Subject: Print head for our desktop filament printers

Hello,

We need a complete print head for a new desktop printer: an extruder that drives 1.75 mm filament and melts it out of a nozzle, riding on the carriage as one unit. Owners fit it from a kit and service it themselves. We expect 5,000 a year.

The carriage grips a 42.3 mm square motor flange. Motor face and shaft must follow NEMA 17 (four M3 on a 31 mm square, 22 mm pilot, 5 mm shaft), so that owners can exchange the motor. After two shortages we don't want complete motors bought in; please build them. Our driver gives up to 2 A a phase through a six-pin PH plug, 2 mm pitch, phases on pins 1/3 and 4/6. The firmware accepts 80 to 110 steps per mm, from 200 steps a turn at sixteenth steps.

Room is 60 mm wide, 75 deep and 110 high. Mass at most 450 g, or the carriage rings.

It must push with 30 N in steady printing. Changing filament should take one thumb and less than 30 N, and a careless 100 N press must do no harm. Grip must be adjustable. Nozzle temperature goes up to 240 °C, yet PLA must stay firm above the hot zone with our fan running. The nozzle will sometimes hit a print; allow 50 N sideways.

It must take our 6 x 20 mm, 40 W heater, our 2 x 4.2 mm thermistor, a 4 mm guide tube that comes out by hand, and the common M6 x 1 nozzle, 13 mm long with 5 mm of thread. We supply heater, thermistor, cables and fan.

Our colours are black, with red for what the user presses. Works cost should stay under 60 dollars, motor included.

You have the usual light-engineering works and subcontractors: machining, casting, moulding, presswork, extrusions, gear cutting, winding, electronics, surface treatment and catalogue parts.

Regards,
Product management

The designer's answer:

**What the brief comes down to**

Three demands pull against each other: a strong push from a light motor, a hot nozzle close under filament that must stay hard, and a grip that one thumb can open. The main load cases are:

- 0.42 N m at the shaft when the nozzle blocks, slightly above the motor's estimated 0.39
- 100 N on the thumb piece at the end of its travel
- 50 N sideways on the nozzle's tip
- a block at 245 °C, slightly above the nozzle's 240 °C

**Turning steps into push**

1. **The gear sits directly on the motor's shaft.** At 11 mm across it feeds π x 11 = 34.6 mm a turn, so 3,200 sixteenth steps give 93 steps per mm. A 3:1 reduction would allow a smaller motor, but gives about 280 steps per mm, which the firmware refuses.

2. **The motor is a 1.8 degree hybrid stepper, 40 mm long.** With the 24 mm shaft it takes 64 of the 75 mm depth. Each phase has 1.4 ohm and takes 1.7 A, inside the driver's 2 A. The estimated holding torque is 0.39 N m. Half of it, on a 5.5 mm radius, pushes with 35 N.

3. **That torque needs an air gap of 0.07 mm.** Punching alone can't hold it. The stator stack is bonded and honed to 26 mm, and the rotor is ground on its shaft to 25.86 mm. Spigots on the end caps fit the honed bore with 0.02 mm of play a side, so they centre the bearings from the surface that matters. The shaft is stainless steel, so that it doesn't short the magnet.

4. **The gear is brass with 40 hobbed teeth.** Its set screw bears on the shaft's flat, 4.7 mm in front of the filament's line, so the hole doesn't break the track.

**A grip that opens under one thumb**

5. **An L-shaped lever carries the idler.** A straight lever with the spring behind the idler is simpler. But the fork's back is 20 mm left of the shaft; an 18 mm spring and a 4 mm post bring that to 42, and with 21 mm of motor on the right the head is 63 mm wide. The L puts the spring under the long arm, in front of the motor.

6. **Arms of 26 and 15.5 mm multiply the spring's force by 1.68.** The spring has 0.9 mm wire, 7.5 mm outside diameter and 7 active coils: 79,000 x 0.9⁴ / (8 x 6.6³ x 7) = 3.2 N/mm. With filament in place the pinch is about 37 N, and 49 N with the tension screw turned 2.2 mm further in.

7. **The lever loads filament when level.** The idler's centre is then 13.3 mm from the shaft, which leaves 13.3 - 5.5 - 5.5 = 2.3 mm between groove floor and teeth, and the guide stands straight above the throat. Full travel is 10.8 degrees, or about 6 with the tension screw right in. There the spring's cap screw lands on the retainer screw, so the lever needs no stop of its own.

8. **The lever turns on a plain stainless sleeve.** For 11 degrees of occasional movement, ball bearings would spend money for nothing. The sleeve is 0.3 mm longer than the lever's bore, so the pivot screw can be tight while the lever swings.

**Hot below, hard above**

9. **One M6 throat carries the hot end.** It screws through the base's 9 mm ledge, with a lock nut above and the heat sink below. The block screws on its lower end and carries the nozzle.

10. **The throat is stainless steel.** Between block and sink 5.7 mm is free. At the thread's root the section is π/4 x (4.77² - 3.1²) = 10.3 mm², so 16 W/mK and 200 K give about 6 W. Brass conducts about seven times as well and would heat the sink until the filament softened.

11. **A PTFE liner runs down to the nozzle.** A polished steel bore would last longer, but the cost aim favours a drilled bore and a cut length of stock tube. The liner is cut 0.4 mm too long, so that no gap is left for melt to collect in.

12. **Nozzle and throat seal face to face inside the block.** The nozzle's hexagon stays 0.5 mm clear of the block; if it landed first, the faces wouldn't meet.

13. **The throat's funnel narrows to 2 mm at 9.8 mm below the nip.** As a pinned column, 1.75 mm PLA buckles there at π² x 3,000 x 0.46 / 9.8² = about 140 N. A stalled motor pushes with 0.42 / 0.0055 = 76 N.

**How each piece is made at 5,000 a year**

- Base: 6063 extruded as an L, sawn, milled, drilled, tapped and anodised black. The section must be constant across the width. This wastes far less metal than milling from a block.
- Lever: 6061 flat bar, milled, slit with a side cutter and anodised red. The fork stays open at its end for the cutter.
- Sleeve, throat, heat sink: turned from bar; the throat is flashed with brass and the sink anodised black. Sink gaps suit a grooving blade.
- Gear: turned, reamed, tapped while round, then hobbed. Teeth run right through.
- Nozzle: turned from hexagon brass bar, with a thread relief.
- Heater block: milled 6061, heater bore reamed last.
- Motor caps: die-cast A380, then turned, with draft inside and out. The front cap is cast 1 mm wider and milled parallel round its outline. Both are then painted black, with fits and threads masked.
- Laminations: stamped 0.5 mm electrical steel, teeth wider than the sheet is thick.
- Insulators: moulded PA6 with one flat parting.
- Motor shaft: turned, knurled, flatted and ground.
- Spring: coiled and nickel plated. Liner: sawn tube. Motor board: one copper side.
- Bought: 625 bearings, grooved idler, magnet, wire, wave washer, socket, push-in fitting with a red collar, shims, nut, washers and screws.

**Order of assembly**

1. Screw the throat into the base; add lock nut and sink.
2. Push in the liner, screw on the block and tighten the nozzle against the throat. Add the heater and sensor screws.
3. Bond and hone the stator, fit the insulators and wind it. Press the rotor stacks on the shaft with the magnet glued between them, grind the teeth, press on the bearings.
4. Glue the board into the rear cap and solder the leads. Close the motor with four case screws and fix the gear.
5. Screw the base to the motor. The screw behind the lever's arm is countersunk, so the arm passes over it.
6. Fit idler, shims, fitting and sleeve to the lever, and screw it on while no spring loads it.
7. Squeeze spring and cap screw between ledge and lever, drive the retainer from below, then the tension screw.

**Check against the brief**

- Motor face, shaft, plug, heater, thermistor, nozzle and guide tube: met. Four M3 on a 31 mm square, 22 mm pilot, 5 mm shaft; six PH pins, phases on 1/3 and 4/6; bores of 6 x 20 and 2.1 x 4.5 mm; M6 x 1 thread; 4 mm push-in collar.
- Carriage grip: size met, hold to be tested. The flange is milled to 42.2 mm square, and 0.05 mm of paint a side makes that 42.2 + 2 x 0.05 = 42.3 over its whole depth. Left as cast, 1.5 degrees of draft would take off 2 x 9 x tan 1.5° = 0.5 mm and leave 41.8 at the face. The milling adds a cut to every motor. Whether the carriage holds firmly on the paint is to be tested.
- Owner's service: to be tested. Nozzle and liner come out from below.
- Motor built, not bought complete: met.
- Room: met within 60 x 75 x 110 mm. 53 mm wide over the lever's travel, 64 deep, 94 high, and 101 with the tension screw almost out.
- Mass: about 380 g estimated against 450; to be weighed.
- Steps: met, about 93 per mm against 80 to 110.
- Push: to be tested. 35 N rests on the estimated torque, and so on the air gap.
- Thumb force: met by calculation, below 30 N. The spring reaches 35 N at full opening, which is 22 N at the middle of the scoop and 25 N at its root.
- 100 N press: strength met by calculation, about 40 MPa at the scoop's root, where 6061-T6 yields at about 240, and 170 N on retainer and spring together. Whether the spring then touches the gear is to be tested.
- Adjustable grip: met, 37 to 49 N.
- Nozzle at 240 °C: to be tested, since the PTFE liner is near its lasting limit of about 260 °C.
- Firm PLA: to be tested. I estimate 45 °C at the sink with the fan; without it 65 to 70 °C, too warm for PLA.
- 50 N knock: not yet shown. With the sink tight, 50 x 24.2 mm on the throat's threaded section gives about 140 MPa; cold 303 yields at 190 or more. Beside the block 50 x 18.5 mm still gives about 106 MPa, in steel weakened by heat. Its yield at 245 °C must be worked out, and a stronger steel chosen if that falls short. With a loose sink the lever grows to 37.1 mm and the stress to about 210 MPa, above the 190 at which the steel may yield, so the sink needs thread locker, which isn't in the model yet.
- Colours: met on the base, motor caps and heat sink, which are black, and on what the user presses: the lever and the tube's release collar are red. Uncoated, caps and sink would show bare metal, and the fitting's plain collar is white; the coats add some cost. Heater block, nozzle, gear and small bought parts keep their own colours.
- Cost: not costed; it must be added up against the 60 dollars before release. The extruded base, cast caps, plain pivot and PTFE liner serve it; honing and grinding the motor, milling its flange and painting its caps work against it.

Trade-offs, the first two still open:

- The liner creeps and is a wear part. Trials at 240 °C must set its change interval, or a polished steel bore replace it.
- With the lever right down, the spring comes within an estimated 0.1 mm of the gear and may graze it at the slackest setting. Nothing feeds in that position, but a hard press could mark the brass teeth. If they touch, the retainer must stand higher and stop the lever sooner.
- The gear overhangs the front bearing. At stall its side load is √(50² + 76²) = 91 N. This acts 12 mm in front of that bearing's middle, and the two bearings are 33.1 mm apart, so the front one carries 91 x 45.1 / 33.1 = 124 N. Catalogues allow a 625 about 380 N or more at rest.

design.py (build123d, millimetres) builds the pieces and their assembly, and ends with product, the parts list, where each made piece names the folder of its shop programs. Its other words: bodies: what moves as one, the first standing still; joins: how the copies of a body hold; joints: a tree, each at 0 in the pose drawn; holds_by: the pair that keeps a setting, or hand, or load; flexible: thin and springy; stops: copies that meet at the end of a range; couples: gears, screws, belts and cables; followers: pushed along until they touch; springs: their two ends; cables: drawn only; order: each copy with the way it comes from, and how far; show: about six seconds of the product at work; stands: false if it is held, hung or bolted down; mounted: what a wall, door or bench holds; comes_out: pulls right out; part_of: the larger machine; in_place: wound, tied or threaded where it sits; yearly: how many are made in a year; spec: the ratings, loads, sizes and flows of such a product. Part 1 of 2:

FILE: design.py
"""Direct-drive extruder for 1.75 mm filament: stepper, drive gear, sprung idler lever and lined hotend."""
from math import acos, asin, atan2, cos, degrees, hypot, radians, sin, tan

from build123d import *


# Motor: a two-phase hybrid stepper of 1.8 degrees. Its face and shaft, and the base's holes and bore, are NEMA 17
MOTOR_W, FRONT_CAP, REAR_CAP = 42.3, 9, 10
CAP_CORNER_D, STATOR_CORNER_D, CORNER_R, CAP_DRAFT = 54, 50, 2, 1.5
BOLT_PITCH, PILOT_D, PILOT_H = 31, 22, 2
SHAFT_D, SHAFT_L, SHAFT_CHAMFER = 5, 24, 0.5
FLAT_R, FLAT_L, FLAT_ANGLE = 2, 15, -25  # the flat carries the gear's torque
CENTRE_D, CENTRE_DRILL, CENTRE_DEPTH = 2.1, 1, 2

# Stator and rotor: laminations of varnished electrical steel
SHEET, STATOR_SHEETS, ROTOR_SHEETS = 0.5, 42, 16  # the rotor has two such stacks, half a tooth apart
STATOR_BORE, AIR_GAP = 26, 0.07  # the stator is honed as a stack, and the rotor ground on its shaft
ROTOR_TEETH, POLES, POLE_TEETH, NOTCH_D = 50, 8, 6, 1  # round notches part the teeth
POLE_W, SHOE_R, YOKE_R, SLOT_R, MOUTH_W = 3.4, 14.2, 18.6, 0.3, 1.4  # the winding needle passes the slot's mouth
MAGNET_D, MAGNET_BORE, MAGNET_T = 22, 7.2, 2
ROTOR_BORE, KNURL_D, JOURNAL_D = 7, 7.05, SHAFT_D + 0.005  # the rotor is pressed on a knurl, the bearings on k5
OUTPUT_D = SHAFT_D - 0.02  # gear and front bearing slip over the shaft's end
ROTOR_D, TOOTH_ANGLE = STATOR_BORE - 2 * AIR_GAP, 360 / ROTOR_TEETH
STACK_L = STATOR_SHEETS * SHEET
STACK_Z, MOTOR_L = -FRONT_CAP - STACK_L / 2, FRONT_CAP + STACK_L + REAR_CAP

# Winding: four coils in series make a phase of 1.4 ohm, for 1.7 A
INSULATOR_T, INSULATOR_H, INSULATOR_PLAY, SKIRT_L, SKIRT_DRAFT = 0.8, 4.5, 0.05, 10.2, 0.5
COIL_WIRE, COIL_TURNS, COIL_T, PHASE_OHMS, PHASE_AMPS = 0.4, 40, 2.9, 1.4, 1.7
LINED = INSULATOR_T + INSULATOR_PLAY
COIL_R = (SHOE_R + YOKE_R) / 2

# End caps: a spigot centres each in the stator's bore, and its seat takes a 625 bearing
ROOM_R, ROOM_DRAFT, ROOM_FILLET, FRONT_ROOM, REAR_ROOM = 19.2, 3, 0.8, 6.5, 8.3  # hollow for the coils' ends
BOSS_D, SPIGOT_D, SPIGOT_H, BELL_D = 26.6, STATOR_BORE - 0.04, 1, 23
BEARING_D, BEARING_W, BEARING_RING_D, LIP_D, LIP_T = 16, 5, 8.5, 9.5, 1.5
BALL_D, BALL_CIRCLE = 3, 10.5
WAVE_D, WAVE_BORE, WAVE_T, WAVE_H = 15.6, 12.8, 0.2, 0.9  # 1.9 high when free, it preloads both bearings with 20 N
FRONT_BEARING_Z, REAR_BEARING_Z = PILOT_H - LIP_T - BEARING_W, LIP_T + WAVE_H - MOTOR_L
SHAFT_END = REAR_BEARING_Z - SHAFT_CHAMFER
CASE_SCREW_L, SUNK_D = 35, 6.72  # four ISO 10642 M3 clamp the stator from behind

# Socket for a six-pin JST PH plug, on a board that lies in the rear cap
SOCKET_W, SOCKET_T, SOCKET_H = 15.5, 6, 6.2
SOCKET_FOOT = 2  # sunk in the rear cap
PIN_PITCH, PINS, TAB_T, TAB_L = 2, 6, 0.4, 2
BOARD_T, BOARD_W, BOARD_TOP, BOARD_EARS, BOARD_PLAY = 1, 17.6, 25.8, 9, 0.2  # the board's ears lock it between boss and wall
BOARD_Z = -FRONT_CAP - STACK_L - REAR_ROOM
PHASE_PINS, LEAD_Y = [(1, 3), (4, 6)], 16.4  # the coils' leads are soldered below their pins

# Feeder pieces have x to the right, y up and z forward along the shaft.
PATH_X, PATH_Z = -6.3, 10  # the filament's line, from the shaft and the motor's face
M3_CLEAR, M3_CLOSE = 3.4, 3.2  # holes in the base, and in sleeve and washers
BUTTON_KEY = {3: 2, 4: 2.5}  # keys of ISO 7380 screws
CAP_HEAD_D, CAP_KEY = {4: 7, 5: 8.5}, {4: 3, 5: 4}  # heads and keys of ISO 4762 screws
TIP_CHAMFER = 0.12  # of a screw's diameter

# Base
BASE_W, BASE_H, PLATE_T = 42, 41, 3
LEDGE_H, LEDGE_T = 9, 16
BASE_TOP_R, BASE_FOOT_R = 3.5, 2.5
PILOT_BORE = PILOT_D + 0.1
RETAINER_X, RETAINER_D, RETAINER_L, RETAINER_SUNK = 10.4, 3, 12, 2.4  # up through the ledge, into the spring's foot
LEDGE_BOTTOM = -BASE_H / 2
LEDGE_TOP = LEDGE_BOTTOM + LEDGE_H
BOLT = BOLT_PITCH / 2
BOLTS = [(-BOLT, BOLT), (BOLT, BOLT), (BOLT, -BOLT), (-BOLT, -BOLT)]
PIVOT, SUNK_BOLT = BOLTS[:2]  # the screw behind the lever's arm is countersunk

# Lever, about its pivot
LEVER_T, ARM_H = 12, 10.5
LEG_LEFT, LEG_RIGHT, LEG_END = -5.5, 7.1, -20.8
SHOULDER_X, THUMB_X, THUMB_T = 35.6, 45.3, 2.7
HEEL_R, SHOULDER_R, SCOOP_R, THUMB_R, CROOK_R, TOE_R = 3, 2.5, 4.5, 1.3, 2, 5.5
IDLER_AT = (2.2, -15.5)
RECESS_D, PIVOT_RECESS, PIVOT_BORE = 8.2, 2.7, 5
IDLER_RECESS, M4_CLOSE = 2, 4.2  # the front cheek carries the idler screw's head and shank
FORK_FLOOR, FORK_W, FORK_ROOT = 4, 5.05, -8
FITTING_X, TENSION_X = PATH_X + BOLT, 26
FITTING_TAP, FITTING_DRILL, GUIDE_D = 7, 8.5, 2.5  # tapped port and filament guide

# Pivot sleeve and thrust washer
WASHER_D, WASHER_T = 7, 0.5  # ISO 7089 M3
SLEEVE_D = PIVOT_BORE - 0.05
SLEEVE_L = LEVER_T - PIVOT_RECESS + 0.3  # end play keeps the lever free
FLANGE_D, FLANGE_T = 7, 0.9
LEVER_Z = PLATE_T + WASHER_T

# Idler: U-groove bearing 4 x 13 x 4. Its screw clamps the inner ring between both cheeks, with a shim on each side
IDLER_BORE, IDLER_D, IDLER_W, IDLER_RING_D, GROOVE_R, GROOVE_DEPTH = 4, 13, 4, 6.3, 1.1, 1
SHIM_D, SHIM_T = 8, 0.5

# Drive gear
GEAR_D, GEAR_L, GEAR_Z = 11, 11, 6.2
TEETH, TOOTH_H, TOOTH_GAP = 40, 0.53, 0.68
GEAR_SCREW_Z = 8.5  # in front of the filament's track, where a key passes the spring

# Spring and its screws: they set a pinch of 35 to 50 N
SPRING_D, WIRE, COILS, SPRING_FREE = 7.5, 0.9, 7, 24
TENSION_L, TENSION_PITCH, TENSION_GAP = 16, 0.7, 2.2
CAP_D, CAP_L, CAP_HEAD = 5, 8, 5  # an M5 screw hangs in the spring; the tension screw stands in its socket
SOCKET_DEPTH = 0.55  # of a head's height

# Push-in fitting, bought: M6 thread, for 4 mm tube
FITTING_D, FITTING_AF, FITTING_THREAD = 7.4, 8, 5
SEAL_T, FITTING_NECK, FITTING_HEX, FITTING_H = 0.6, 1, 4.5, 10.5
TUBE_D, RING_H, COLLAR_STROKE, COLLAR_H = 4, 1.4, 0.7, 1.5

# Hotend; its thread is the usual M6 x 1 of printer nozzles
THREAD_D, THREAD_PITCH, PASSAGE = 6, 1, 2
CORE_D = THREAD_D - THREAD_PITCH
NUT_AF, NUT_H = 10, 3
THROAT_L, THROAT_PROUD, THREAD_CHAMFER = 36.5, 3.4, 0.6  # it stands proud of the ledge for the lock nut
FUNNEL_D, FUNNEL_ANGLE = 4, 60
LINER_D, LINER_BORE, LINER_DEPTH = 3, 3.1, 30
LINER_SQUEEZE = 0.4  # the liner is cut so much too long, and the nozzle presses it home
LINER_L = LINER_DEPTH + LINER_SQUEEZE
FIN_D, FIN_T, FIN_GAP, FINS, HUB_D, HUB_H = 22, 0.9, 1.6, 5, 9, 2
SINK_H = FINS * FIN_T + (FINS - 1) * FIN_GAP + HUB_H
BLOCK_W, BLOCK_D, BLOCK_H, BLOCK_FRONT = 20, 20, 10, -6
BLOCK_REAR = BLOCK_FRONT + BLOCK_D
HEATER_D, HEATER_Y, HEATER_Z = 6, 7.5, 4.5  # H7 for the printer's cartridge heater, 6 x 16 to 22
HEATER_SCREW_L = 4  # M3 from behind; it presses the cartridge's middle toward the nozzle
SENSOR_D, SENSOR_DEPTH, SENSOR_Y, SENSOR_Z = 2.1, 4.5, 0.5, 7  # for a 2 x 4.2 thermistor
SENSOR_SCREW_Z, SENSOR_TAP, SENSOR_DRILL = 3.6, 5, 5.75  # its washer shuts the bead in and leaves the leads half the mouth
NOZZLE_AF, NOZZLE_HEAD, NOZZLE_THREAD, TIP_D = 7, 8, 5, 1  # MK8 nozzle: 13 long, 5 of them M6
NOZZLE_GAP = 0.5  # the hexagon stays clear of the block, so that the nozzle seals on the throat
RELIEF_D, RELIEF_W = 4.6, 1.1
ORIFICE, LAND = 0.4, 1
NOZZLE_L = NOZZLE_HEAD + NOZZLE_THREAD
DRILL_POINT = 118

# Heights over the nozzle's tip
BLOCK_Z = NOZZLE_HEAD + NOZZLE_GAP
SHAFT_Z = NOZZLE_L + THROAT_L - THROAT_PROUD - LEDGE_TOP

# With no filament, the spring turns the lever until the idler rests on the gear.
TO_SHAFT, TO_IDLER, CENTRES = hypot(*PIVOT), hypot(*IDLER_AT), (GEAR_D + IDLER_D) / 2
CLOSED = -45 - degrees(atan2(IDLER_AT[1], IDLER_AT[0]) + acos((TO_SHAFT**2 + TO_IDLER**2 - CENTRES**2) / (2 * TO_SHAFT * TO_IDLER)))
TENSION_Y = ARM_H / 2 + TENSION_GAP
CAP_Y = TENSION_Y - TENSION_L - (1 - SOCKET_DEPTH) * CAP_HEAD
CAP_GAP = -ARM_H / 2 - CAP_Y - CAP_HEAD
SPRING_X = TENSION_X * cos(radians(CLOSED)) + (CAP_L / 2 - CAP_Y) * sin(radians(CLOSED)) - BOLT  # it stands round the cap's shank
SPRING_L = BOLT + CAP_Y / cos(radians(CLOSED)) + (BOLT + SPRING_X - SPRING_D / 2) * tan(radians(CLOSED)) - LEDGE_TOP

# Pressed right down, the spring stack bottoms: the cap screw lands on the retainer, just before the spring would touch the gear.
CAP_TIP = (TENSION_X + (0.5 - TIP_CHAMFER) * CAP_D, CAP_Y - CAP_L)
RETAINER_TIP = LEDGE_BOTTOM + RETAINER_SUNK + RETAINER_L
OPENING = CLOSED + degrees(atan2(CAP_TIP[1], CAP_TIP[0]) + asin((BOLT - RETAINER_TIP) / hypot(*CAP_TIP)))

UP = (Align.CENTER, Align.CENTER, Align.MIN)
DOWN = (Align.CENTER, Align.CENTER, Align.MAX)


def point_depth(d, angle=DRILL_POINT):
    """Height of a drill's cone."""
    return d / 2 / tan(radians(angle / 2))


def polar(radius, angle):
    return radius * cos(radians(angle)), radius * sin(radians(angle))


def lever_outline():
    """The lever's corners, clockwise from the heel: x, y, radius."""
    top, bottom = ARM_H / 2, -ARM_H / 2
    return [(LEG_LEFT, top, HEEL_R), (SHOULDER_X, top, SHOULDER_R), (SHOULDER_X, bottom + THUMB_T, SCOOP_R),
            (THUMB_X, bottom + THUMB_T, THUMB_R), (THUMB_X, bottom, THUMB_R), (LEG_RIGHT, bottom, CROOK_R),
            (LEG_RIGHT, LEG_END, TOE_R), (LEG_LEFT, LEG_END, TOE_R)]


def base_outline():
    """The base's corners, clockwise from the top left: x, y, radius."""
    x, y = BASE_W / 2, BASE_H / 2
    return [(-x, y, BASE_TOP_R), (x, y, BASE_TOP_R), (x, -y, BASE_FOOT_R), (-x, -y, BASE_FOOT_R)]


def rounded(corners):
    with BuildSketch() as outline:
        Polygon(*[(x, y) for x, y, _ in reversed(corners)], align=None)
        for x, y, radius in corners:
            fillet(outline.vertices().sort_by_distance((x, y, 0))[0], radius)
    return outline.sketch


def make_base():
    with BuildPart() as base:
        extrude(rounded(base_outline()), LEDGE_T)
        with Locations((0, LEDGE_TOP, PLATE_T)):
            Box(BASE_W, BASE_H, LEDGE_T, align=(Align.CENTER, Align.MIN, Align.MIN), mode=Mode.SUBTRACT)  # leaves plate and ledge
        Hole(PILOT_BORE / 2)
        with Locations(*BOLTS):
            Hole(M3_CLEAR / 2)
        with Locations((*SUNK_BOLT, PLATE_T)):
            CounterSinkHole(M3_CLEAR / 2, SUNK_D / 2, counter_sink_angle=90)
        with Locations(Pos(PATH_X, LEDGE_BOTTOM, PATH_Z) * Rot(X=90)):
            Hole(THREAD_D / 2, LEDGE_H)
        with Locations(Pos(RETAINER_X, LEDGE_BOTTOM, PATH_Z) * Rot(X=90)):
            CounterBoreHole(RETAINER_D / 2, RECESS_D / 2, RETAINER_SUNK, LEDGE_H)  # M3 for the retainer screw
    return base.part


def make_lever():
    with BuildPart() as lever:
        extrude(rounded(lever_outline()), LEVER_T)
        with Locations((0, FORK_ROOT, FORK_FLOOR)):
            Box(2 * THUMB_X, -LEG_END, FORK_W, align=(Align.CENTER, Align.MAX, Align.MIN), mode=Mode.SUBTRACT)
        with Locations((0, 0, LEVER_T)):
            CounterBoreHole(PIVOT_BORE / 2, RECESS_D / 2, PIVOT_RECESS)
        with Locations((*IDLER_AT, LEVER_T)):
            CounterBoreHole(M4_CLOSE / 2, RECESS_D / 2, IDLER_RECESS, LEVER_T - FORK_FLOOR)
            Hole(IDLER_BORE / 2)  # M4 in the rear cheek
        with Locations(Pos(FITTING_X, ARM_H / 2, PATH_Z - LEVER_Z) * Rot(X=-90)):
            CounterBoreHole(CORE_D / 2, THREAD_D / 2, FITTING_TAP, FITTING_DRILL)
            with Locations((0, 0, -FITTING_DRILL)):
                Cone(0, CORE_D / 2, point_depth(CORE_D), align=DOWN, mode=Mode.SUBTRACT)  # leads the filament into the guide
            Hole(GUIDE_D / 2, ARM_H + CROOK_R)
        with Locations(Pos(TENSION_X, ARM_H / 2, PATH_Z - LEVER_Z) * Rot(X=-90)):
            Hole(4 / 2)  # M4 for the tension screw
    return lever.part


def make_pivot_sleeve():
    with BuildPart() as sleeve:
        Cylinder(SLEEVE_D / 2, SLEEVE_L, align=UP)
        with Locations((0, 0, SLEEVE_L)):
            Cylinder(FLANGE_D / 2, FLANGE_T, align=UP)
        Hole(M3_CLOSE / 2)
    return sleeve.part


def make_drive_gear():
    with BuildPart() as gear:
        with BuildSketch():
            Circle(GEAR_D / 2)
            with PolarLocations(GEAR_D / 2, TEETH):
                Ellipse(TOOTH_H, TOOTH_GAP / 2, mode=Mode.SUBTRACT)
        extrude(amount=GEAR_L)
        Hole(SHAFT_D / 2)
        with Locations(Pos(0, 0, GEAR_SCREW_Z) * Rot(Y=90)):
            Cylinder(3 / 2, GEAR_D, align=UP, mode=Mode.SUBTRACT)  # M3 for the set screw
    return gear.part


def make_throat():
    """Stainless under its brass colour, so that little heat climbs to the sink and the filament stays stiff above the block."""
    with BuildPart() as throat:
        Cylinder(THREAD_D / 2, THROAT_L, align=UP)
        chamfer(throat.edges().filter_by(GeomType.CIRCLE), THREAD_CHAMFER)
        Cylinder(LINER_BORE / 2, LINER_DEPTH, align=UP, mode=Mode.SUBTRACT)
        with Locations((0, 0, THROAT_L)):
            CounterSinkHole(PASSAGE / 2, FUNNEL_D / 2, counter_sink_angle=FUNNEL_ANGLE)
    return throat.part


def make_heat_sink():
    with BuildPart() as sink:
        Cylinder(HUB_D / 2, SINK_H, align=UP)
        with Locations(*[(0, 0, k * (FIN_T + FIN_GAP)) for k in range(FINS)]):
            Cylinder(FIN_D / 2, FIN_T, align=UP)
        Hole(THREAD_D / 2)
    return sink.part


def make_heater_block():
    with BuildPart() as block:
        with Locations((0, BLOCK_FRONT, 0)):
            Box(BLOCK_W, BLOCK_D, BLOCK_H, align=(Align.CENTER, Align.MIN, Align.MIN))
        Hole(THREAD_D / 2)
        with Locations(Pos(0, HEATER_Y, HEATER_Z) * Rot(Y=90)):
            Hole(HEATER_D / 2)
        with Locations(Pos(0, BLOCK_REAR, HEATER_Z) * Rot(X=-90)):
            Hole(3 / 2, BLOCK_REAR - HEATER_Y)  # M3 for the heater's set screw
        with Locations(Pos(-BLOCK_W / 2, SENSOR_Y, SENSOR_Z) * Rot(Y=-90)):
            Hole(SENSOR_D / 2, SENSOR_DEPTH)
        with Locations(Pos(-BLOCK_W / 2, SENSOR_Y, SENSOR_SCREW_Z) * Rot(Y=-90)):
            CounterBoreHole(2.5 / 2, 3 / 2, SENSOR_TAP, SENSOR_DRILL)  # M3 for the sensor's screw
    return block.part


def make_nozzle():
    r, neck, corner = THREAD_D / 2, NOZZLE_HEAD + RELIEF_W, NOZZLE_AF * 0.6
    with BuildPart() as nozzle:
        with BuildSketch(Plane.XZ):
            Polygon((ORIFICE / 2, 0), (TIP_D / 2, 0), (corner, corner - TIP_D / 2), (corner, NOZZLE_HEAD),
                    (RELIEF_D / 2, NOZZLE_HEAD), (RELIEF_D / 2, neck), (r, neck), (r, NOZZLE_L - THREAD_CHAMFER),
                    (r - THREAD_CHAMFER, NOZZLE_L), (PASSAGE / 2, NOZZLE_L),
                    (PASSAGE / 2, LAND + point_depth(PASSAGE - ORIFICE)), (ORIFICE / 2, LAND), align=None)
        revolve(axis=Axis.Z)
        with BuildSketch():
            RegularPolygon(NOZZLE_AF / 2, 6, major_radius=False)
        extrude(amount=NOZZLE_L, mode=Mode.INTERSECT)
    return nozzle.part


def make_ring(bore, outside, length):
    """Liner, spring, washers, shims, magnet and bearing rings."""
    with BuildPart() as ring:
        Cylinder(outside / 2, length, align=UP)
        Hole(bore / 2)
    return ring.part


# Motor

def motor_outline(corner_d):
    with BuildSketch() as outline:
        Rectangle(MOTOR_W, MOTOR_W)
        Circle(corner_d / 2, mode=Mode.INTERSECT)
        fillet(outline.vertices(), CORNER_R)
    return outline.sketch


def octagon(radius):
    """One side faces each pole."""
    with BuildSketch() as outline:
        RegularPolygon(radius, POLES, major_radius=False, rotation=180 / POLES)
    return outline.sketch


def slots(inset=0):
    """The rooms between the poles."""
    with BuildSketch() as rooms:
        add(octagon(YOKE_R - inset))
        add(octagon(SHOE_R + inset), mode=Mode.SUBTRACT)
        with PolarLocations(YOKE_R, POLES):
            Rectangle(YOKE_R, POLE_W + 2 * inset, mode=Mode.SUBTRACT)
        fillet(rooms.vertices(), SLOT_R)
    return rooms.sketch


def mouths():
    with BuildSketch() as gaps:
        with PolarLocations(SHOE_R, POLES, 180 / POLES):
            Rectangle(2 * (COIL_R - SHOE_R) + 1, MOUTH_W)
    return gaps.sketch


def stator_bore(d=STATOR_BORE):
    with BuildSketch() as bore:
        Circle(d / 2)
        add(mouths())
        for pole in range(POLES):
            span = (POLE_TEETH - 2) * TOOTH_ANGLE
            with PolarLocations(STATOR_BORE / 2, POLE_TEETH - 1, pole * 360 / POLES - span / 2, span, endpoint=True):
                Circle(NOTCH_D / 2)
    return bore.sketch


def make_stator_lamination():
    with BuildPart() as lamination:
        with BuildSketch():
            add(motor_outline(STATOR_CORNER_D))
            add([slots(), stator_bore()], mode=Mode.SUBTRACT)
        extrude(amount=SHEET)
        with Locations(*BOLTS):
            Hole(M3_CLEAR / 2)
    return lamination.part


def rotor_outline(d=ROTOR_D):
    with BuildSketch() as outline:
        Circle(d / 2)
        with PolarLocations(ROTOR_D / 2, ROTOR_TEETH):
            Circle(NOTCH_D / 2, mode=Mode.SUBTRACT)
    return outline.sketch


def make_rotor_lamination():
    with BuildPart() as lamination:
        extrude(rotor_outline(), SHEET)
        Hole(ROTOR_BORE / 2)
    return lamination.part

def make_insulator():
    """One for each end of the stator: a plate over the poles, walls that keep the coils, and skirts that line the slots."""
    with BuildPart() as insulator:
        with BuildSketch() as plate:
            add(octagon(YOKE_R + 0.2))
            add([octagon(SHOE_R - 0.2), slots(LINED), mouths()], mode=Mode.SUBTRACT)
        extrude(amount=INSULATOR_T)
        with BuildSketch():
            add(plate.sketch)
            add(octagon(YOKE_R - LINED) - octagon(SHOE_R + LINED), mode=Mode.SUBTRACT)
            with PolarLocations(COIL_R, POLES):
                Rectangle(YOKE_R - SHOE_R - 2 * LINED, POLE_W, mode=Mode.SUBTRACT)
        extrude(amount=INSULATOR_H, taper=SKIRT_DRAFT)
        with BuildSketch():
            add(slots(INSULATOR_PLAY))
            add([slots(LINED), mouths()], mode=Mode.SUBTRACT)
        extrude(amount=-SKIRT_L, taper=SKIRT_DRAFT)
    return insulator.part

def cap_shell(thick, room, draft=CAP_DRAFT):
    """An end cap from the stator's face outward, as the die forms it; without draft, its outline is milled."""
    with BuildPart() as shell:
        extrude(motor_outline(CAP_CORNER_D), thick, taper=draft)
        with BuildSketch() as hollow:
            add(octagon(ROOM_R))
            fillet(hollow.vertices(), CORNER_R)
        extrude(amount=room, taper=ROOM_DRAFT, mode=Mode.SUBTRACT)
        Cone(BOSS_D / 2, BOSS_D / 2 + room * tan(radians(ROOM_DRAFT)), room, align=UP)
        fillet(shell.faces().filter_by(Plane.XY).sort_by(Axis.Z)[-2].edges(), ROOM_FILLET)
    return shell.part


def bearing_seat(outside, depth):
    """The bell, seat and lip's hole in a cap whose outer face is at that height."""
    floor = outside - LIP_T
    with BuildPart() as seat:
        with BuildSketch(Plane.XZ):
            Polygon((0, -SPIGOT_H), (BELL_D / 2, -SPIGOT_H), (BEARING_D / 2, floor - depth), (BEARING_D / 2, floor),
                    (LIP_D / 2, floor), (LIP_D / 2, outside), (0, outside), align=None)
        revolve(axis=Axis.Z)
    return seat.part


def socket_notch():
    with BuildPart() as notch:
        with BuildSketch(Plane.XY.offset(REAR_ROOM)), Locations((0, MOTOR_W / 2)):
            Rectangle(BOARD_W + 2 * BOARD_PLAY, MOTOR_W - 2 * SHOE_R - 2)
        extrude(amount=-REAR_CAP, taper=-ROOM_DRAFT)
    return notch.part


def make_front_cap():
    with BuildPart() as cap:
        add(cap_shell(FRONT_CAP, FRONT_ROOM, 0))  # the carriage grips its parallel sides, 42.3 over the paint
        Cylinder(SPIGOT_D / 2, SPIGOT_H, align=DOWN)
        with Locations((0, 0, FRONT_CAP)):
            Cylinder(PILOT_D / 2, PILOT_H, align=UP)
        add(bearing_seat(FRONT_CAP + PILOT_H, BEARING_W), mode=Mode.SUBTRACT)
        with Locations(*BOLTS):
            Hole(3 / 2)  # M3 right through: the base's screws enter from the front, the case screws from behind
    return cap.part


def make_rear_cap():
    with BuildPart() as cap:
        add(cap_shell(REAR_CAP, REAR_ROOM))
        Cylinder(SPIGOT_D / 2, SPIGOT_H, align=DOWN)
        add([bearing_seat(REAR_CAP, BEARING_W + WAVE_H), socket_notch()], mode=Mode.SUBTRACT)
        with Locations(*[(x, y, REAR_CAP) for x, y in BOLTS]):
            CounterSinkHole(M3_CLEAR / 2, SUNK_D / 2, counter_sink_angle=90)
    return cap.part


def make_motor_shaft():
    """Stainless, so that it doesn't short the magnet. The rotor is pressed on the knurl between the bearings."""
    steps = [(JOURNAL_D, SHAFT_END, REAR_BEARING_Z + BEARING_W), (KNURL_D, REAR_BEARING_Z + BEARING_W, FRONT_BEARING_Z),
             (JOURNAL_D, FRONT_BEARING_Z, PILOT_H), (OUTPUT_D, PILOT_H, SHAFT_L)]
    with BuildPart() as shaft:
        for d, start, end in steps:
            with Locations((0, 0, start)):
                Cylinder(d / 2, end - start, align=UP)
        ends = shaft.edges().filter_by(GeomType.CIRCLE).sort_by(Axis.Z)
        chamfer([ends[0], ends[-1]], SHAFT_CHAMFER)
        chamfer(ends.group_by(SortBy.RADIUS)[-1], SHAFT_CHAMFER / 2)
        with Locations((FLAT_R, 0, SHAFT_L)):
            Box(SHAFT_D, SHAFT_D, FLAT_L, align=(Align.MIN, Align.CENTER, Align.MAX), mode=Mode.SUBTRACT)
        with Locations((0, 0, SHAFT_L)):
            CounterSinkHole(CENTRE_DRILL / 2, CENTRE_D / 2, CENTRE_DEPTH, 60)
    return shaft.part


def make_motor_board():
    clear = REAR_ROOM * tan(radians(ROOM_DRAFT)) + ROOM_FILLET + BOARD_PLAY
    with BuildPart() as board:
        with BuildSketch() as outline:
            add(octagon(ROOM_R - clear))
            split(bisect_by=Plane.XZ.offset(-BOARD_EARS), keep=Keep.BOTTOM)
            with Locations((0, BOARD_TOP)):
                Rectangle(BOARD_W, BOARD_TOP - BOARD_EARS, align=(Align.CENTER, Align.MAX))
            Circle(BOSS_D / 2 + clear, mode=Mode.SUBTRACT)
            fillet(outline.vertices(), 1)
        extrude(amount=BOARD_T)
    return board.part


def pin_x(pin):
    return ((PINS + 1) / 2 - pin) * PIN_PITCH


# Bought pieces

def make_idler():
    with BuildPart() as idler:
        Cylinder(IDLER_D / 2, IDLER_W, align=UP)
        chamfer(idler.edges().filter_by(GeomType.CIRCLE), 0.2)
        with Locations((0, 0, IDLER_W / 2)):
            Torus(IDLER_D / 2 - GROOVE_DEPTH + GROOVE_R, GROOVE_R, mode=Mode.SUBTRACT)
        with Locations((0, 0, 0), (0, 0, IDLER_W)):
            Cylinder(IDLER_D / 2 - 1.3, 0.6, mode=Mode.SUBTRACT)  # the shields lie below the faces
        Hole(IDLER_RING_D / 2 + 0.05)
    return idler.part


def make_bearing_inner_ring():
    with BuildPart() as ring:
        add(make_ring(SHAFT_D, BEARING_RING_D, BEARING_W))
        with Locations((0, 0, BEARING_W / 2)):
            Torus(BALL_CIRCLE / 2, BALL_D / 2 + 0.03, mode=Mode.SUBTRACT)
    return ring.part


def make_bearing_outer_ring():
    """With shields and balls; the balls are one ring"""
    with BuildPart() as ring:
        add(make_ring(BEARING_RING_D + 0.5, BEARING_D, BEARING_W))
        with Locations((0, 0, BEARING_W / 2)):
            Torus(BALL_CIRCLE / 2, BALL_D / 2)
    return ring.part


def shank(d, length):
    with BuildPart() as pin:
        Cylinder(d / 2, length, align=DOWN)
        chamfer(pin.edges().sort_by(Axis.Z)[0], TIP_CHAMFER * d)
    return pin.part


def key_socket(across, top, depth):
    with BuildPart() as socket:
        with BuildSketch(Plane.XY.offset(top)):
            RegularPolygon(across / 2, 6, major_radius=False)
        extrude(amount=-depth)
    return socket.part


def make_button_screw(d, length):
    r, high, key = 0.95 * d, 0.55 * d, BUTTON_KEY[d]
    with BuildPart() as screw:
        with BuildSketch(Plane.XZ):
            with BuildLine():
                Polyline((r / 2, high), (0, high), (0, 0), (r, 0), (r, high / 6))
                RadiusArc((r, high / 6), (r / 2, high), -r)
            make_face()
        revolve(axis=Axis.Z)
        add(shank(d, length))
        add(key_socket(key, high, 0.65 * high), mode=Mode.SUBTRACT)
    return screw.part


def make_cap_screw(d, length):
    r, band = CAP_HEAD_D[d] / 2, d / 6
    with BuildPart() as screw:
        with Locations((0, 0, band)):
            Cylinder(r, d - band, align=UP)
        fillet(screw.edges().sort_by(Axis.Z)[-1], d / 8)
        with Locations((0, 0, d / 2)), PolarLocations(r, 9 * d):
            Box(0.2, 0.2, 0.7 * d, rotation=(0, 0, 45), mode=Mode.SUBTRACT)  # straight knurl
        Cylinder(r - band / 2, band, align=UP)  # plain band under it
        add(shank(d, length))
        add(key_socket(CAP_KEY[d], d, SOCKET_DEPTH * d), mode=Mode.SUBTRACT)
    return screw.part


def make_set_screw(length):
    with BuildPart() as screw:
        add(shank(3, length))
        add(key_socket(1.5, 0, 1.2), mode=Mode.SUBTRACT)
    return screw.part


def hexagon(across, high):
    """A hexagon with its corners chamfered at both ends."""
    r = 0.49 * across
    with BuildPart() as blank:
        with BuildSketch(Plane.XZ):
            Polygon((0, 0), (r, 0), (1.2 * r, r / 9), (1.2 * r, high - r / 9), (r, high), (0, high), align=None)
        revolve(axis=Axis.Z)
        with BuildSketch():
            RegularPolygon(across / 2, 6, major_radius=False)
        extrude(amount=high, mode=Mode.INTERSECT)
    return blank.part


def make_lock_nut():
    with BuildPart() as nut:
        add(hexagon(NUT_AF, NUT_H))
        Hole(THREAD_D / 2)
    return nut.part


def make_fitting_body():
    with BuildPart() as body:
        Cylinder(FITTING_D / 2, FITTING_H, align=UP)
        with Locations((0, 0, FITTING_NECK)):
            add(hexagon(FITTING_AF, FITTING_HEX))
        add(shank(THREAD_D, FITTING_THREAD))
        with Locations((0, 0, FITTING_H)):
            CounterBoreHole(TUBE_D / 2 + 0.05, TUBE_D / 2 + 0.75, 4, FITTING_H - 1)
        Hole(GUIDE_D / 2)
    return body.part


def make_fitting_seal():
    with BuildPart() as seal:
        Cylinder(FITTING_D / 2 + 0.1, SEAL_T, align=DOWN)
        fillet(seal.edges().filter_by(GeomType.CIRCLE), 0.25)
        Hole(THREAD_D / 2)
    return seal.part


def make_fitting_collar():
    with BuildPart() as collar:
        with Locations((0, 0, COLLAR_STROKE)):
            Cylinder(FITTING_D / 2 + 0.1, COLLAR_H, align=UP)
            fillet(collar.edges().filter_by(GeomType.CIRCLE), 0.4)
            Cylinder(TUBE_D / 2 + 0.7, 5, align=DOWN)
        Hole(TUBE_D / 2 + 0.05)
    return collar.part


def make_sunk_screw(length):
    with BuildPart() as screw:
        Cone(3 / 2, SUNK_D / 2, (SUNK_D - 3) / 2, align=DOWN)
        add(shank(3, length))
        add(key_socket(2, 0, 1.3), mode=Mode.SUBTRACT)
    return screw.part


def make_wave_washer():
    def wave(d):
        rise = (WAVE_H - WAVE_T) / 2
        return Edge.make_spline([(*polar(d / 2, a), rise + rise * cos(radians(3 * a))) for a in range(0, 360, 10)], periodic=True)

    with BuildPart() as washer:
        extrude(Face.make_surface_from_curves(wave(WAVE_BORE), wave(WAVE_D)), amount=WAVE_T, dir=(0, 0, 1))
    return washer.part


def make_coil():
    """Wound round a pole that lies along x."""
    with BuildPart() as coil:
        with BuildSketch(Plane.YZ):
            RectangleRounded(POLE_W + 2 * (LINED + COIL_T), STACK_L + 2 * (INSULATOR_T + COIL_T), COIL_T)
            Rectangle(POLE_W + 2 * LINED, STACK_L + 2 * INSULATOR_T, mode=Mode.SUBTRACT)
        extrude(amount=(YOKE_R - SHOE_R) / 2 - LINED, both=True)
    return coil.part


def make_motor_socket():
    """Six-pin socket of 2 mm pitch, open at the top."""
    with BuildPart() as socket:
        with Locations((0, 0, SOCKET_H)):
            Box(SOCKET_W, SOCKET_T, SOCKET_H + SOCKET_FOOT, align=DOWN)
        with Locations((0, 0, 1)):
            Box(SOCKET_W - 2, SOCKET_T - 1.6, SOCKET_H, align=UP, mode=Mode.SUBTRACT)
        with Locations((0, -SOCKET_T / 2, 1.5)):
            Box(4 * PIN_PITCH - 0.5, 2, SOCKET_H, align=UP, mode=Mode.SUBTRACT)  # window for the plug's keys
            with GridLocations(SOCKET_W - 4, 0, 2, 1):
                Box(1, 2, 2.2, align=UP, mode=Mode.SUBTRACT)  # catches
    return socket.part


def make_motor_pins():
    with BuildPart() as pins:
        with Locations((0, 0, 1)), GridLocations(PIN_PITCH, 0, PINS, 1):
            Box(0.5, 0.5, SOCKET_H - 2, align=UP)
        with Locations((0, SOCKET_T / 2, -SOCKET_FOOT)), GridLocations(PIN_PITCH, 0, PINS, 1):
            Box(0.5, TAB_T, 1, align=(Align.CENTER, Align.MAX, Align.MAX))  # their tails
        with Locations((0, SOCKET_T / 2, SOCKET_H / 2)), GridLocations(SOCKET_W + TAB_T, 0, 2, 1):
            Box(TAB_T, 1.6, TAB_L, align=(Align.CENTER, Align.MAX, Align.CENTER))  # solder tabs
    return pins.part


# Places
FACE = Pos(0, 0, SHAFT_Z) * Rot(X=90)  # the motor's face
UPRIGHT = Rot(X=-90)
ROTOR = FACE * Rot(Z=FLAT_ANGLE)
PIVOT_PIN = FACE * Pos(*PIVOT, LEVER_Z)
LEVER = PIVOT_PIN * Rot(Z=CLOSED)
IDLER = LEVER * Pos(*IDLER_AT, FORK_FLOOR + SHIM_T)
FITTING = LEVER * Pos(FITTING_X, ARM_H / 2 + SEAL_T, PATH_Z - LEVER_Z) * UPRIGHT * Rot(Z=20)
TENSION = LEVER * Pos(TENSION_X, 0, PATH_Z - LEVER_Z) * UPRIGHT
SPRING = FACE * Pos(SPRING_X, LEDGE_TOP, PATH_Z) * UPRIGHT
STACK = FACE * Pos(Z=STACK_Z)
STACK_FRONT, STACK_REAR = STACK * Pos(Z=STACK_L / 2), STACK * Pos(Z=-STACK_L / 2) * Rot(Y=180)
ROTOR_HALVES = [ROTOR * Pos(Z=STACK_Z - MAGNET_T / 2 - ROTOR_SHEETS * SHEET), ROTOR * Pos(Z=STACK_Z + MAGNET_T / 2) * Rot(Z=TOOTH_ANGLE / 2)]
SOCKET = FACE * Pos(0, MOTOR_W / 2, BOARD_Z + BOARD_T + SOCKET_T / 2) * UPRIGHT
HOTEND = Pos(PATH_X, -PATH_Z, 0)
SENSOR = HOTEND * Pos(-BLOCK_W / 2, SENSOR_Y, BLOCK_Z + SENSOR_SCREW_Z) * Rot(Y=-90)

if __name__ == "__main__":
    ledge_screw, case_screw = make_button_screw(3, 20), make_sunk_screw(CASE_SCREW_L)
    stator_sheet, rotor_sheet, insulator, coil = make_stator_lamination(), make_rotor_lamination(), make_insulator(), make_coil()
    inner_ring, outer_ring = make_bearing_inner_ring(), make_bearing_outer_ring()
    washer, shim = make_ring(M3_CLOSE, WASHER_D, WASHER_T), make_ring(IDLER_BORE, SHIM_D, SHIM_T)
    assembly = Compound(children=[
        FACE * make_base(),  # Base-1
        STACK_FRONT * make_front_cap(),  # Motor front cap-1
        STACK_REAR * make_rear_cap(),  # Motor rear cap-1
        *[STACK * Pos(Z=k * SHEET - STACK_L / 2) * stator_sheet for k in range(STATOR_SHEETS)],  # Stator lamination
        *[end * insulator for end in (STACK_FRONT, STACK_REAR)],  # Insulator
        *[STACK * pole * coil for pole in PolarLocations(COIL_R, POLES)],  # Coil
        *[half * Pos(Z=k * SHEET) * rotor_sheet for half in ROTOR_HALVES for k in range(ROTOR_SHEETS)],  # Rotor lamination
        ROTOR * Pos(Z=STACK_Z - MAGNET_T / 2) * make_ring(MAGNET_BORE, MAGNET_D, MAGNET_T),  # Rotor magnet-1
        *[FACE * Pos(Z=z) * inner_ring for z in (FRONT_BEARING_Z, REAR_BEARING_Z)],  # Bearing inner ring
        *[FACE * Pos(Z=z) * outer_ring for z in (FRONT_BEARING_Z, REAR_BEARING_Z)],  # Bearing outer ring
        FACE * Pos(Z=REAR_BEARING_Z - WAVE_H) * make_wave_washer(),  # Wave washer-1
        *[STACK_REAR * Pos(x, y, REAR_CAP) * case_screw for x, y in BOLTS],  # Case screw
        FACE * Pos(Z=BOARD_Z) * make_motor_board(),  # Motor board-1
        SOCKET * make_motor_socket(),  # Motor socket-1
        SOCKET * make_motor_pins(),  # Motor pins-1
        ROTOR * make_motor_shaft(),  # Motor shaft-1
        ROTOR * Pos(Z=GEAR_Z) * make_drive_gear(),  # Drive gear-1
        ROTOR * Pos(FLAT_R + 3, 0, GEAR_Z + GEAR_SCREW_Z) * Rot(Y=90) * make_set_screw(3),  # Set screw-1
        *[FACE * Pos(x, y, LEDGE_T) * ledge_screw for x, y in BOLTS[2:]],  # Ledge screw
        FACE * Pos(*SUNK_BOLT, PLATE_T) * make_sunk_screw(6),  # Base screw-1
        LEVER * make_lever(),  # Lever-1
        PIVOT_PIN * Pos(Z=-WASHER_T) * washer,  # Washer-1
        PIVOT_PIN * make_pivot_sleeve(),  # Pivot sleeve-1
        PIVOT_PIN * Pos(Z=SLEEVE_L + FLANGE_T) * make_button_screw(3, 18),  # Pivot screw-1
        IDLER * make_idler(),  # Idler outer ring-1
        IDLER * make_ring(IDLER_BORE, IDLER_RING_D, IDLER_W),  # Idler inner ring-1
        *[IDLER * Pos(Z=z) * shim for z in (-SHIM_T, IDLER_W)],  # Idler shim
        LEVER * Pos(*IDLER_AT, LEVER_T - IDLER_RECESS) * make_button_screw(4, 10),  # Idler screw-1
        FITTING * make_fitting_seal(),  # Fitting seal-1
        FITTING * make_fitting_body(),  # Fitting body-1
        FITTING * Pos(Z=FITTING_H) * make_ring(TUBE_D + 1.5, FITTING_D, RING_H),  # Fitting ring-1
        FITTING * Pos(Z=FITTING_H + RING_H) * make_fitting_collar(),  # Fitting collar-1
        TENSION * Pos(Z=TENSION_Y) * make_cap_screw(4, TENSION_L),  # Tension screw-1
        TENSION * Pos(Z=CAP_Y) * make_cap_screw(CAP_D, CAP_L),  # Spring cap screw-1
        SPRING * make_ring(SPRING_D - 2 * WIRE, SPRING_D, SPRING_L),  # Spring-1
        FACE * Pos(RETAINER_X, LEDGE_BOTTOM + RETAINER_SUNK, PATH_Z) * Rot(X=90) * make_button_screw(RETAINER_D, RETAINER_L),  # Retainer screw-1
        HOTEND * Pos(Z=NOZZLE_L) * make_throat(),  # Throat-1
        HOTEND * Pos(Z=NOZZLE_L - LINER_SQUEEZE) * make_ring(PASSAGE, LINER_D, LINER_L),  # Liner-1
        HOTEND * Pos(Z=SHAFT_Z + LEDGE_TOP) * Rot(Z=30) * make_lock_nut(),  # Lock nut-1
        HOTEND * Pos(Z=SHAFT_Z + LEDGE_BOTTOM - SINK_H) * make_heat_sink(),  # Heat sink-1
        HOTEND * Pos(Z=BLOCK_Z) * make_heater_block(),  # Heater block-1
        HOTEND * Rot(Z=30) * make_nozzle(),  # Nozzle-1
        HOTEND * Pos(0, HEATER_Y + HEATER_D / 2 + HEATER_SCREW_L, BLOCK_Z + HEATER_Z) * Rot(X=-90) * make_set_screw(HEATER_SCREW_L),  # Heater screw-1
        SENSOR * washer,  # Washer-2
        SENSOR * Pos(Z=WASHER_T) * make_button_screw(3, 4),  # Sensor screw-1
    ])


def thread(male, d, pitch, start, end):
    return {"male": male, "d": d, "pitch": pitch, "from": start, "to": end}


def put(*copies, way, travel=40):
    return {"put": list(copies), "from": way, "travel": travel}


def copies(name, count):
    return [f"{name}-{k + 1}" for k in range(count)]

def phase_wires(poles, pins, over):
    """From a pad through every second coil, wound in turn one way and the other, to the other pad"""
    first, last = [(degrees(atan2(LEAD_Y, pin_x(pin))), hypot(LEAD_Y, pin_x(pin)), REAR_ROOM) for pin in pins]
    stations = [first, *[(pole * 360 / POLES, COIL_R, INSULATOR_T + COIL_T) for pole in poles], last]
    wires = []
    for a, b in zip(stations, stations[1:]):
        turn = (b[0] - a[0] + 180) % 360 - 180
        run = [a, *[(a[0] + turn * k / 4, COIL_R, INSULATOR_H + over) for k in (1, 2, 3)], b]
        places = [STACK * Pos(*polar(radius, angle), -STACK_L / 2 - height) for angle, radius, height in run]
        wires.append({"d": COIL_WIRE, "finish": "copper", "through": [["frame", place.position] for place in places]})
    return wires


STATOR_PACK, ROTOR_PACK = copies("Stator lamination", STATOR_SHEETS), copies("Rotor lamination", 2 * ROTOR_SHEETS)
WINDING, INNER_RINGS = copies("Coil", POLES), copies("Bearing inner ring", 2)
JST = "socket for a six-pin JST PH plug, 2 mm pitch, side entry, surface mount, 2 A"

BEARING = "U-groove ball bearing U604ZZ, 4 x 13 x 4"
PUSH_IN = "miniature push-in fitting M6, 4 mm tube, straight, red collar"
FRONT, BACK, LEFT, ABOVE, BELOW = [0, -1, 0], [0, 1, 0], [-1, 0, 0], [0, 0, 1], [0, 0, -1]
TENSION_RANGE = [360 * travel / TENSION_PITCH for travel in (TENSION_GAP - TENSION_L, TENSION_GAP)]
LEVER_UP, LEVER_DOWN = TENSION.z_axis.direction, -TENSION.z_axis.direction

product = {
    "name": "Direct-drive 3D printer extruder with hotend",
    "yearly": 5000,
    "pieces": {
        "Base": {"folder": "base", "material": "aluminium 6063-T6", "finish": "#1c1c1e anodised aluminium",
                 "threads": [thread(False, THREAD_D, THREAD_PITCH, [PATH_X, LEDGE_BOTTOM, PATH_Z], [PATH_X, LEDGE_TOP, PATH_Z])]},
        "Lever": {"folder": "lever", "material": "aluminium 6061-T6", "finish": "#b82a48 anodised aluminium"},
        "Pivot sleeve": {"folder": "pivot_sleeve", "material": "stainless steel 303", "finish": "stainless steel"},
        "Drive gear": {"folder": "drive_gear", "material": "brass C360", "finish": "brass"},
        "Spring": {"folder": "spring", "material": "spring steel", "finish": "nickel"},
        "Throat": {"folder": "throat", "material": "stainless steel 303", "finish": "brass",
                   "threads": [thread(True, THREAD_D, THREAD_PITCH, [0, 0, 0], [0, 0, THROAT_L])]},
        "Liner": {"folder": "liner", "material": "PTFE", "finish": "white plastic", "flexible": True},
        "Heat sink": {"folder": "heat_sink", "material": "aluminium 6061-T6", "finish": "#1c1c1e anodised aluminium",
                      "threads": [thread(False, THREAD_D, THREAD_PITCH, [0, 0, 0], [0, 0, SINK_H])]},
        "Heater block": {"folder": "heater_block", "material": "aluminium 6061-T6", "finish": "aluminium",
                         "threads": [thread(False, THREAD_D, THREAD_PITCH, [0, 0, 0], [0, 0, BLOCK_H])]},
        "Nozzle": {"folder": "nozzle", "material": "brass C360", "finish": "brass",
                   "threads": [thread(True, THREAD_D, THREAD_PITCH, [0, 0, NOZZLE_HEAD + RELIEF_W], [0, 0, NOZZLE_L])]},
        "Motor front cap": {"folder": "front_cap", "material": "aluminium A380", "finish": "#1c1c1e painted aluminium"},
        "Motor rear cap": {"folder": "rear_cap", "material": "aluminium A380", "finish": "#1c1c1e painted aluminium"},
        "Stator lamination": {"folder": "stator_lamination", "material": "electrical steel M400-50A", "finish": "blackened steel"},
        "Rotor lamination": {"folder": "rotor_lamination", "material": "electrical steel M400-50A", "finish": "steel"},
        "Insulator": {"folder": "insulator", "material": "PA6", "finish": "#e4e4d4 plastic"},
        "Motor shaft": {"folder": "motor_shaft", "material": "stainless steel 303", "finish": "ground steel"},
        "Motor board": {"folder": "motor_board", "material": "FR4", "finish": "#2c3a30 plastic"},
        "Coil": {"bought": f"enamelled copper wire {COIL_WIRE}, class 155, {COIL_TURNS} turns", "material": "copper", "finish": "copper", "grams": 2.8},
        "Rotor magnet": {"bought": f"ring magnet {MAGNET_D} x {MAGNET_BORE} x {MAGNET_T}, magnetised along, neodymium N38SH",
                         "material": "neodymium magnet", "finish": "nickel", "grams": 5.1},
        "Bearing inner ring": {"bought": "BEARING 625", "finish": "ground steel"},
        "Bearing outer ring": {"bought": "BEARING 625", "finish": "ground steel"},
        "Wave washer": {"bought": "wave spring washer for bearing 625, 15.6 x 12.8 x 0.2, 20 N", "material": "spring steel",
                        "finish": "bright steel", "grams": 0.1, "flexible": True},
        "Motor socket": {"bought": JST, "material": "PA6", "finish": "#e4e4d4 plastic", "grams": 0.4},
        "Motor pins": {"bought": JST, "material": "brass", "finish": "tin", "grams": 0.09},
        "Idler outer ring": {"bought": BEARING, "material": "bearing steel 100Cr6", "finish": "ground steel", "grams": 2},
        "Idler inner ring": {"bought": BEARING, "material": "bearing steel 100Cr6", "finish": "ground steel", "grams": 0.6},
        "Idler shim": {"bought": "shim ring 4 x 8 x 0.5, steel, DIN 988", "material": "steel strip, cold rolled", "finish": "steel", "grams": 0.15},
        "Fitting body": {"bought": PUSH_IN, "material": "brass", "finish": "brass", "grams": 3.5,
                         "threads": [thread(True, THREAD_D, THREAD_PITCH, [0, 0, 0], [0, 0, -FITTING_THREAD])]},
        "Fitting seal": {"bought": PUSH_IN, "material": "rubber NBR", "finish": "black rubber", "grams": 0.02},
        "Fitting ring": {"bought": PUSH_IN, "material": "acetal (POM)", "finish": "#e4e4d4 plastic", "grams": 0.1},
        "Fitting collar": {"bought": PUSH_IN, "material": "acetal (POM)", "finish": "#b82a48 plastic", "grams": 0.1},
        "Ledge screw": {"bought": "ISO7380 M3x20", "finish": "blackened steel"},
        "Base screw": {"bought": "ISO10642 M3x6", "finish": "blackened steel"},
        "Case screw": {"bought": f"ISO10642 M3x{CASE_SCREW_L}", "finish": "zinc steel"},
        "Pivot screw": {"bought": "ISO7380 M3x18", "finish": "stainless steel"},
        "Idler screw": {"bought": "ISO7380 M4x10", "finish": "stainless steel"},
        "Tension screw": {"bought": f"ISO4762 M4x{TENSION_L}", "finish": "stainless steel"},
        "Spring cap screw": {"bought": f"ISO4762 M5x{CAP_L}", "finish": "stainless steel"},
        "Retainer screw": {"bought": f"ISO7380 M{RETAINER_D}x{RETAINER_L}", "finish": "stainless steel"},
        "Sensor screw": {"bought": "ISO7380 M3x4", "finish": "stainless steel"},
        "Set screw": {"bought": "ISO4026 M3x3", "finish": "blackened steel"},
        "Heater screw": {"bought": f"ISO4026 M3x{HEATER_SCREW_L}", "finish": "stainless steel"},
        "Washer": {"bought": "ISO7089 M3", "finish": "stainless steel"},
        "Lock nut": {"bought": "ISO4035 M6", "finish": "stainless steel"},
    },
    "bodies": {
        "frame": ["Base-1"],
        "rotor": ["Motor shaft-1", "Drive gear-1", "Set screw-1", "Rotor magnet-1", *ROTOR_PACK, *INNER_RINGS],
        "lever": ["Lever-1", "Idler inner ring-1", "Idler shim-1", "Idler shim-2", "Idler screw-1", "Fitting seal-1", "Fitting body-1", "Fitting ring-1"],
        "idler": ["Idler outer ring-1"],
        "tensioner": ["Tension screw-1"],
        "cap": ["Spring cap screw-1"],
        "collar": ["Fitting collar-1"],
    },
    "joins": [
        *[[a, b, "glue"] for a, b in zip(STATOR_PACK, STATOR_PACK[1:])],  # bonding varnish, baked in a stacking jig
        *[[name, "Motor shaft-1", "press"] for name in ROTOR_PACK + INNER_RINGS],
        *[["Rotor magnet-1", name, "glue"] for name in ROTOR_PACK[ROTOR_SHEETS - 1:ROTOR_SHEETS + 1]],  # heat-cured epoxy
        *[[name, end, "tie"] for name in WINDING for end in copies("Insulator", 2)],
        ["Motor board-1", "Motor rear cap-1", "glue"],  # epoxy, on the board's bare back
        ["Motor pins-1", "Motor board-1", "solder"],
    ],
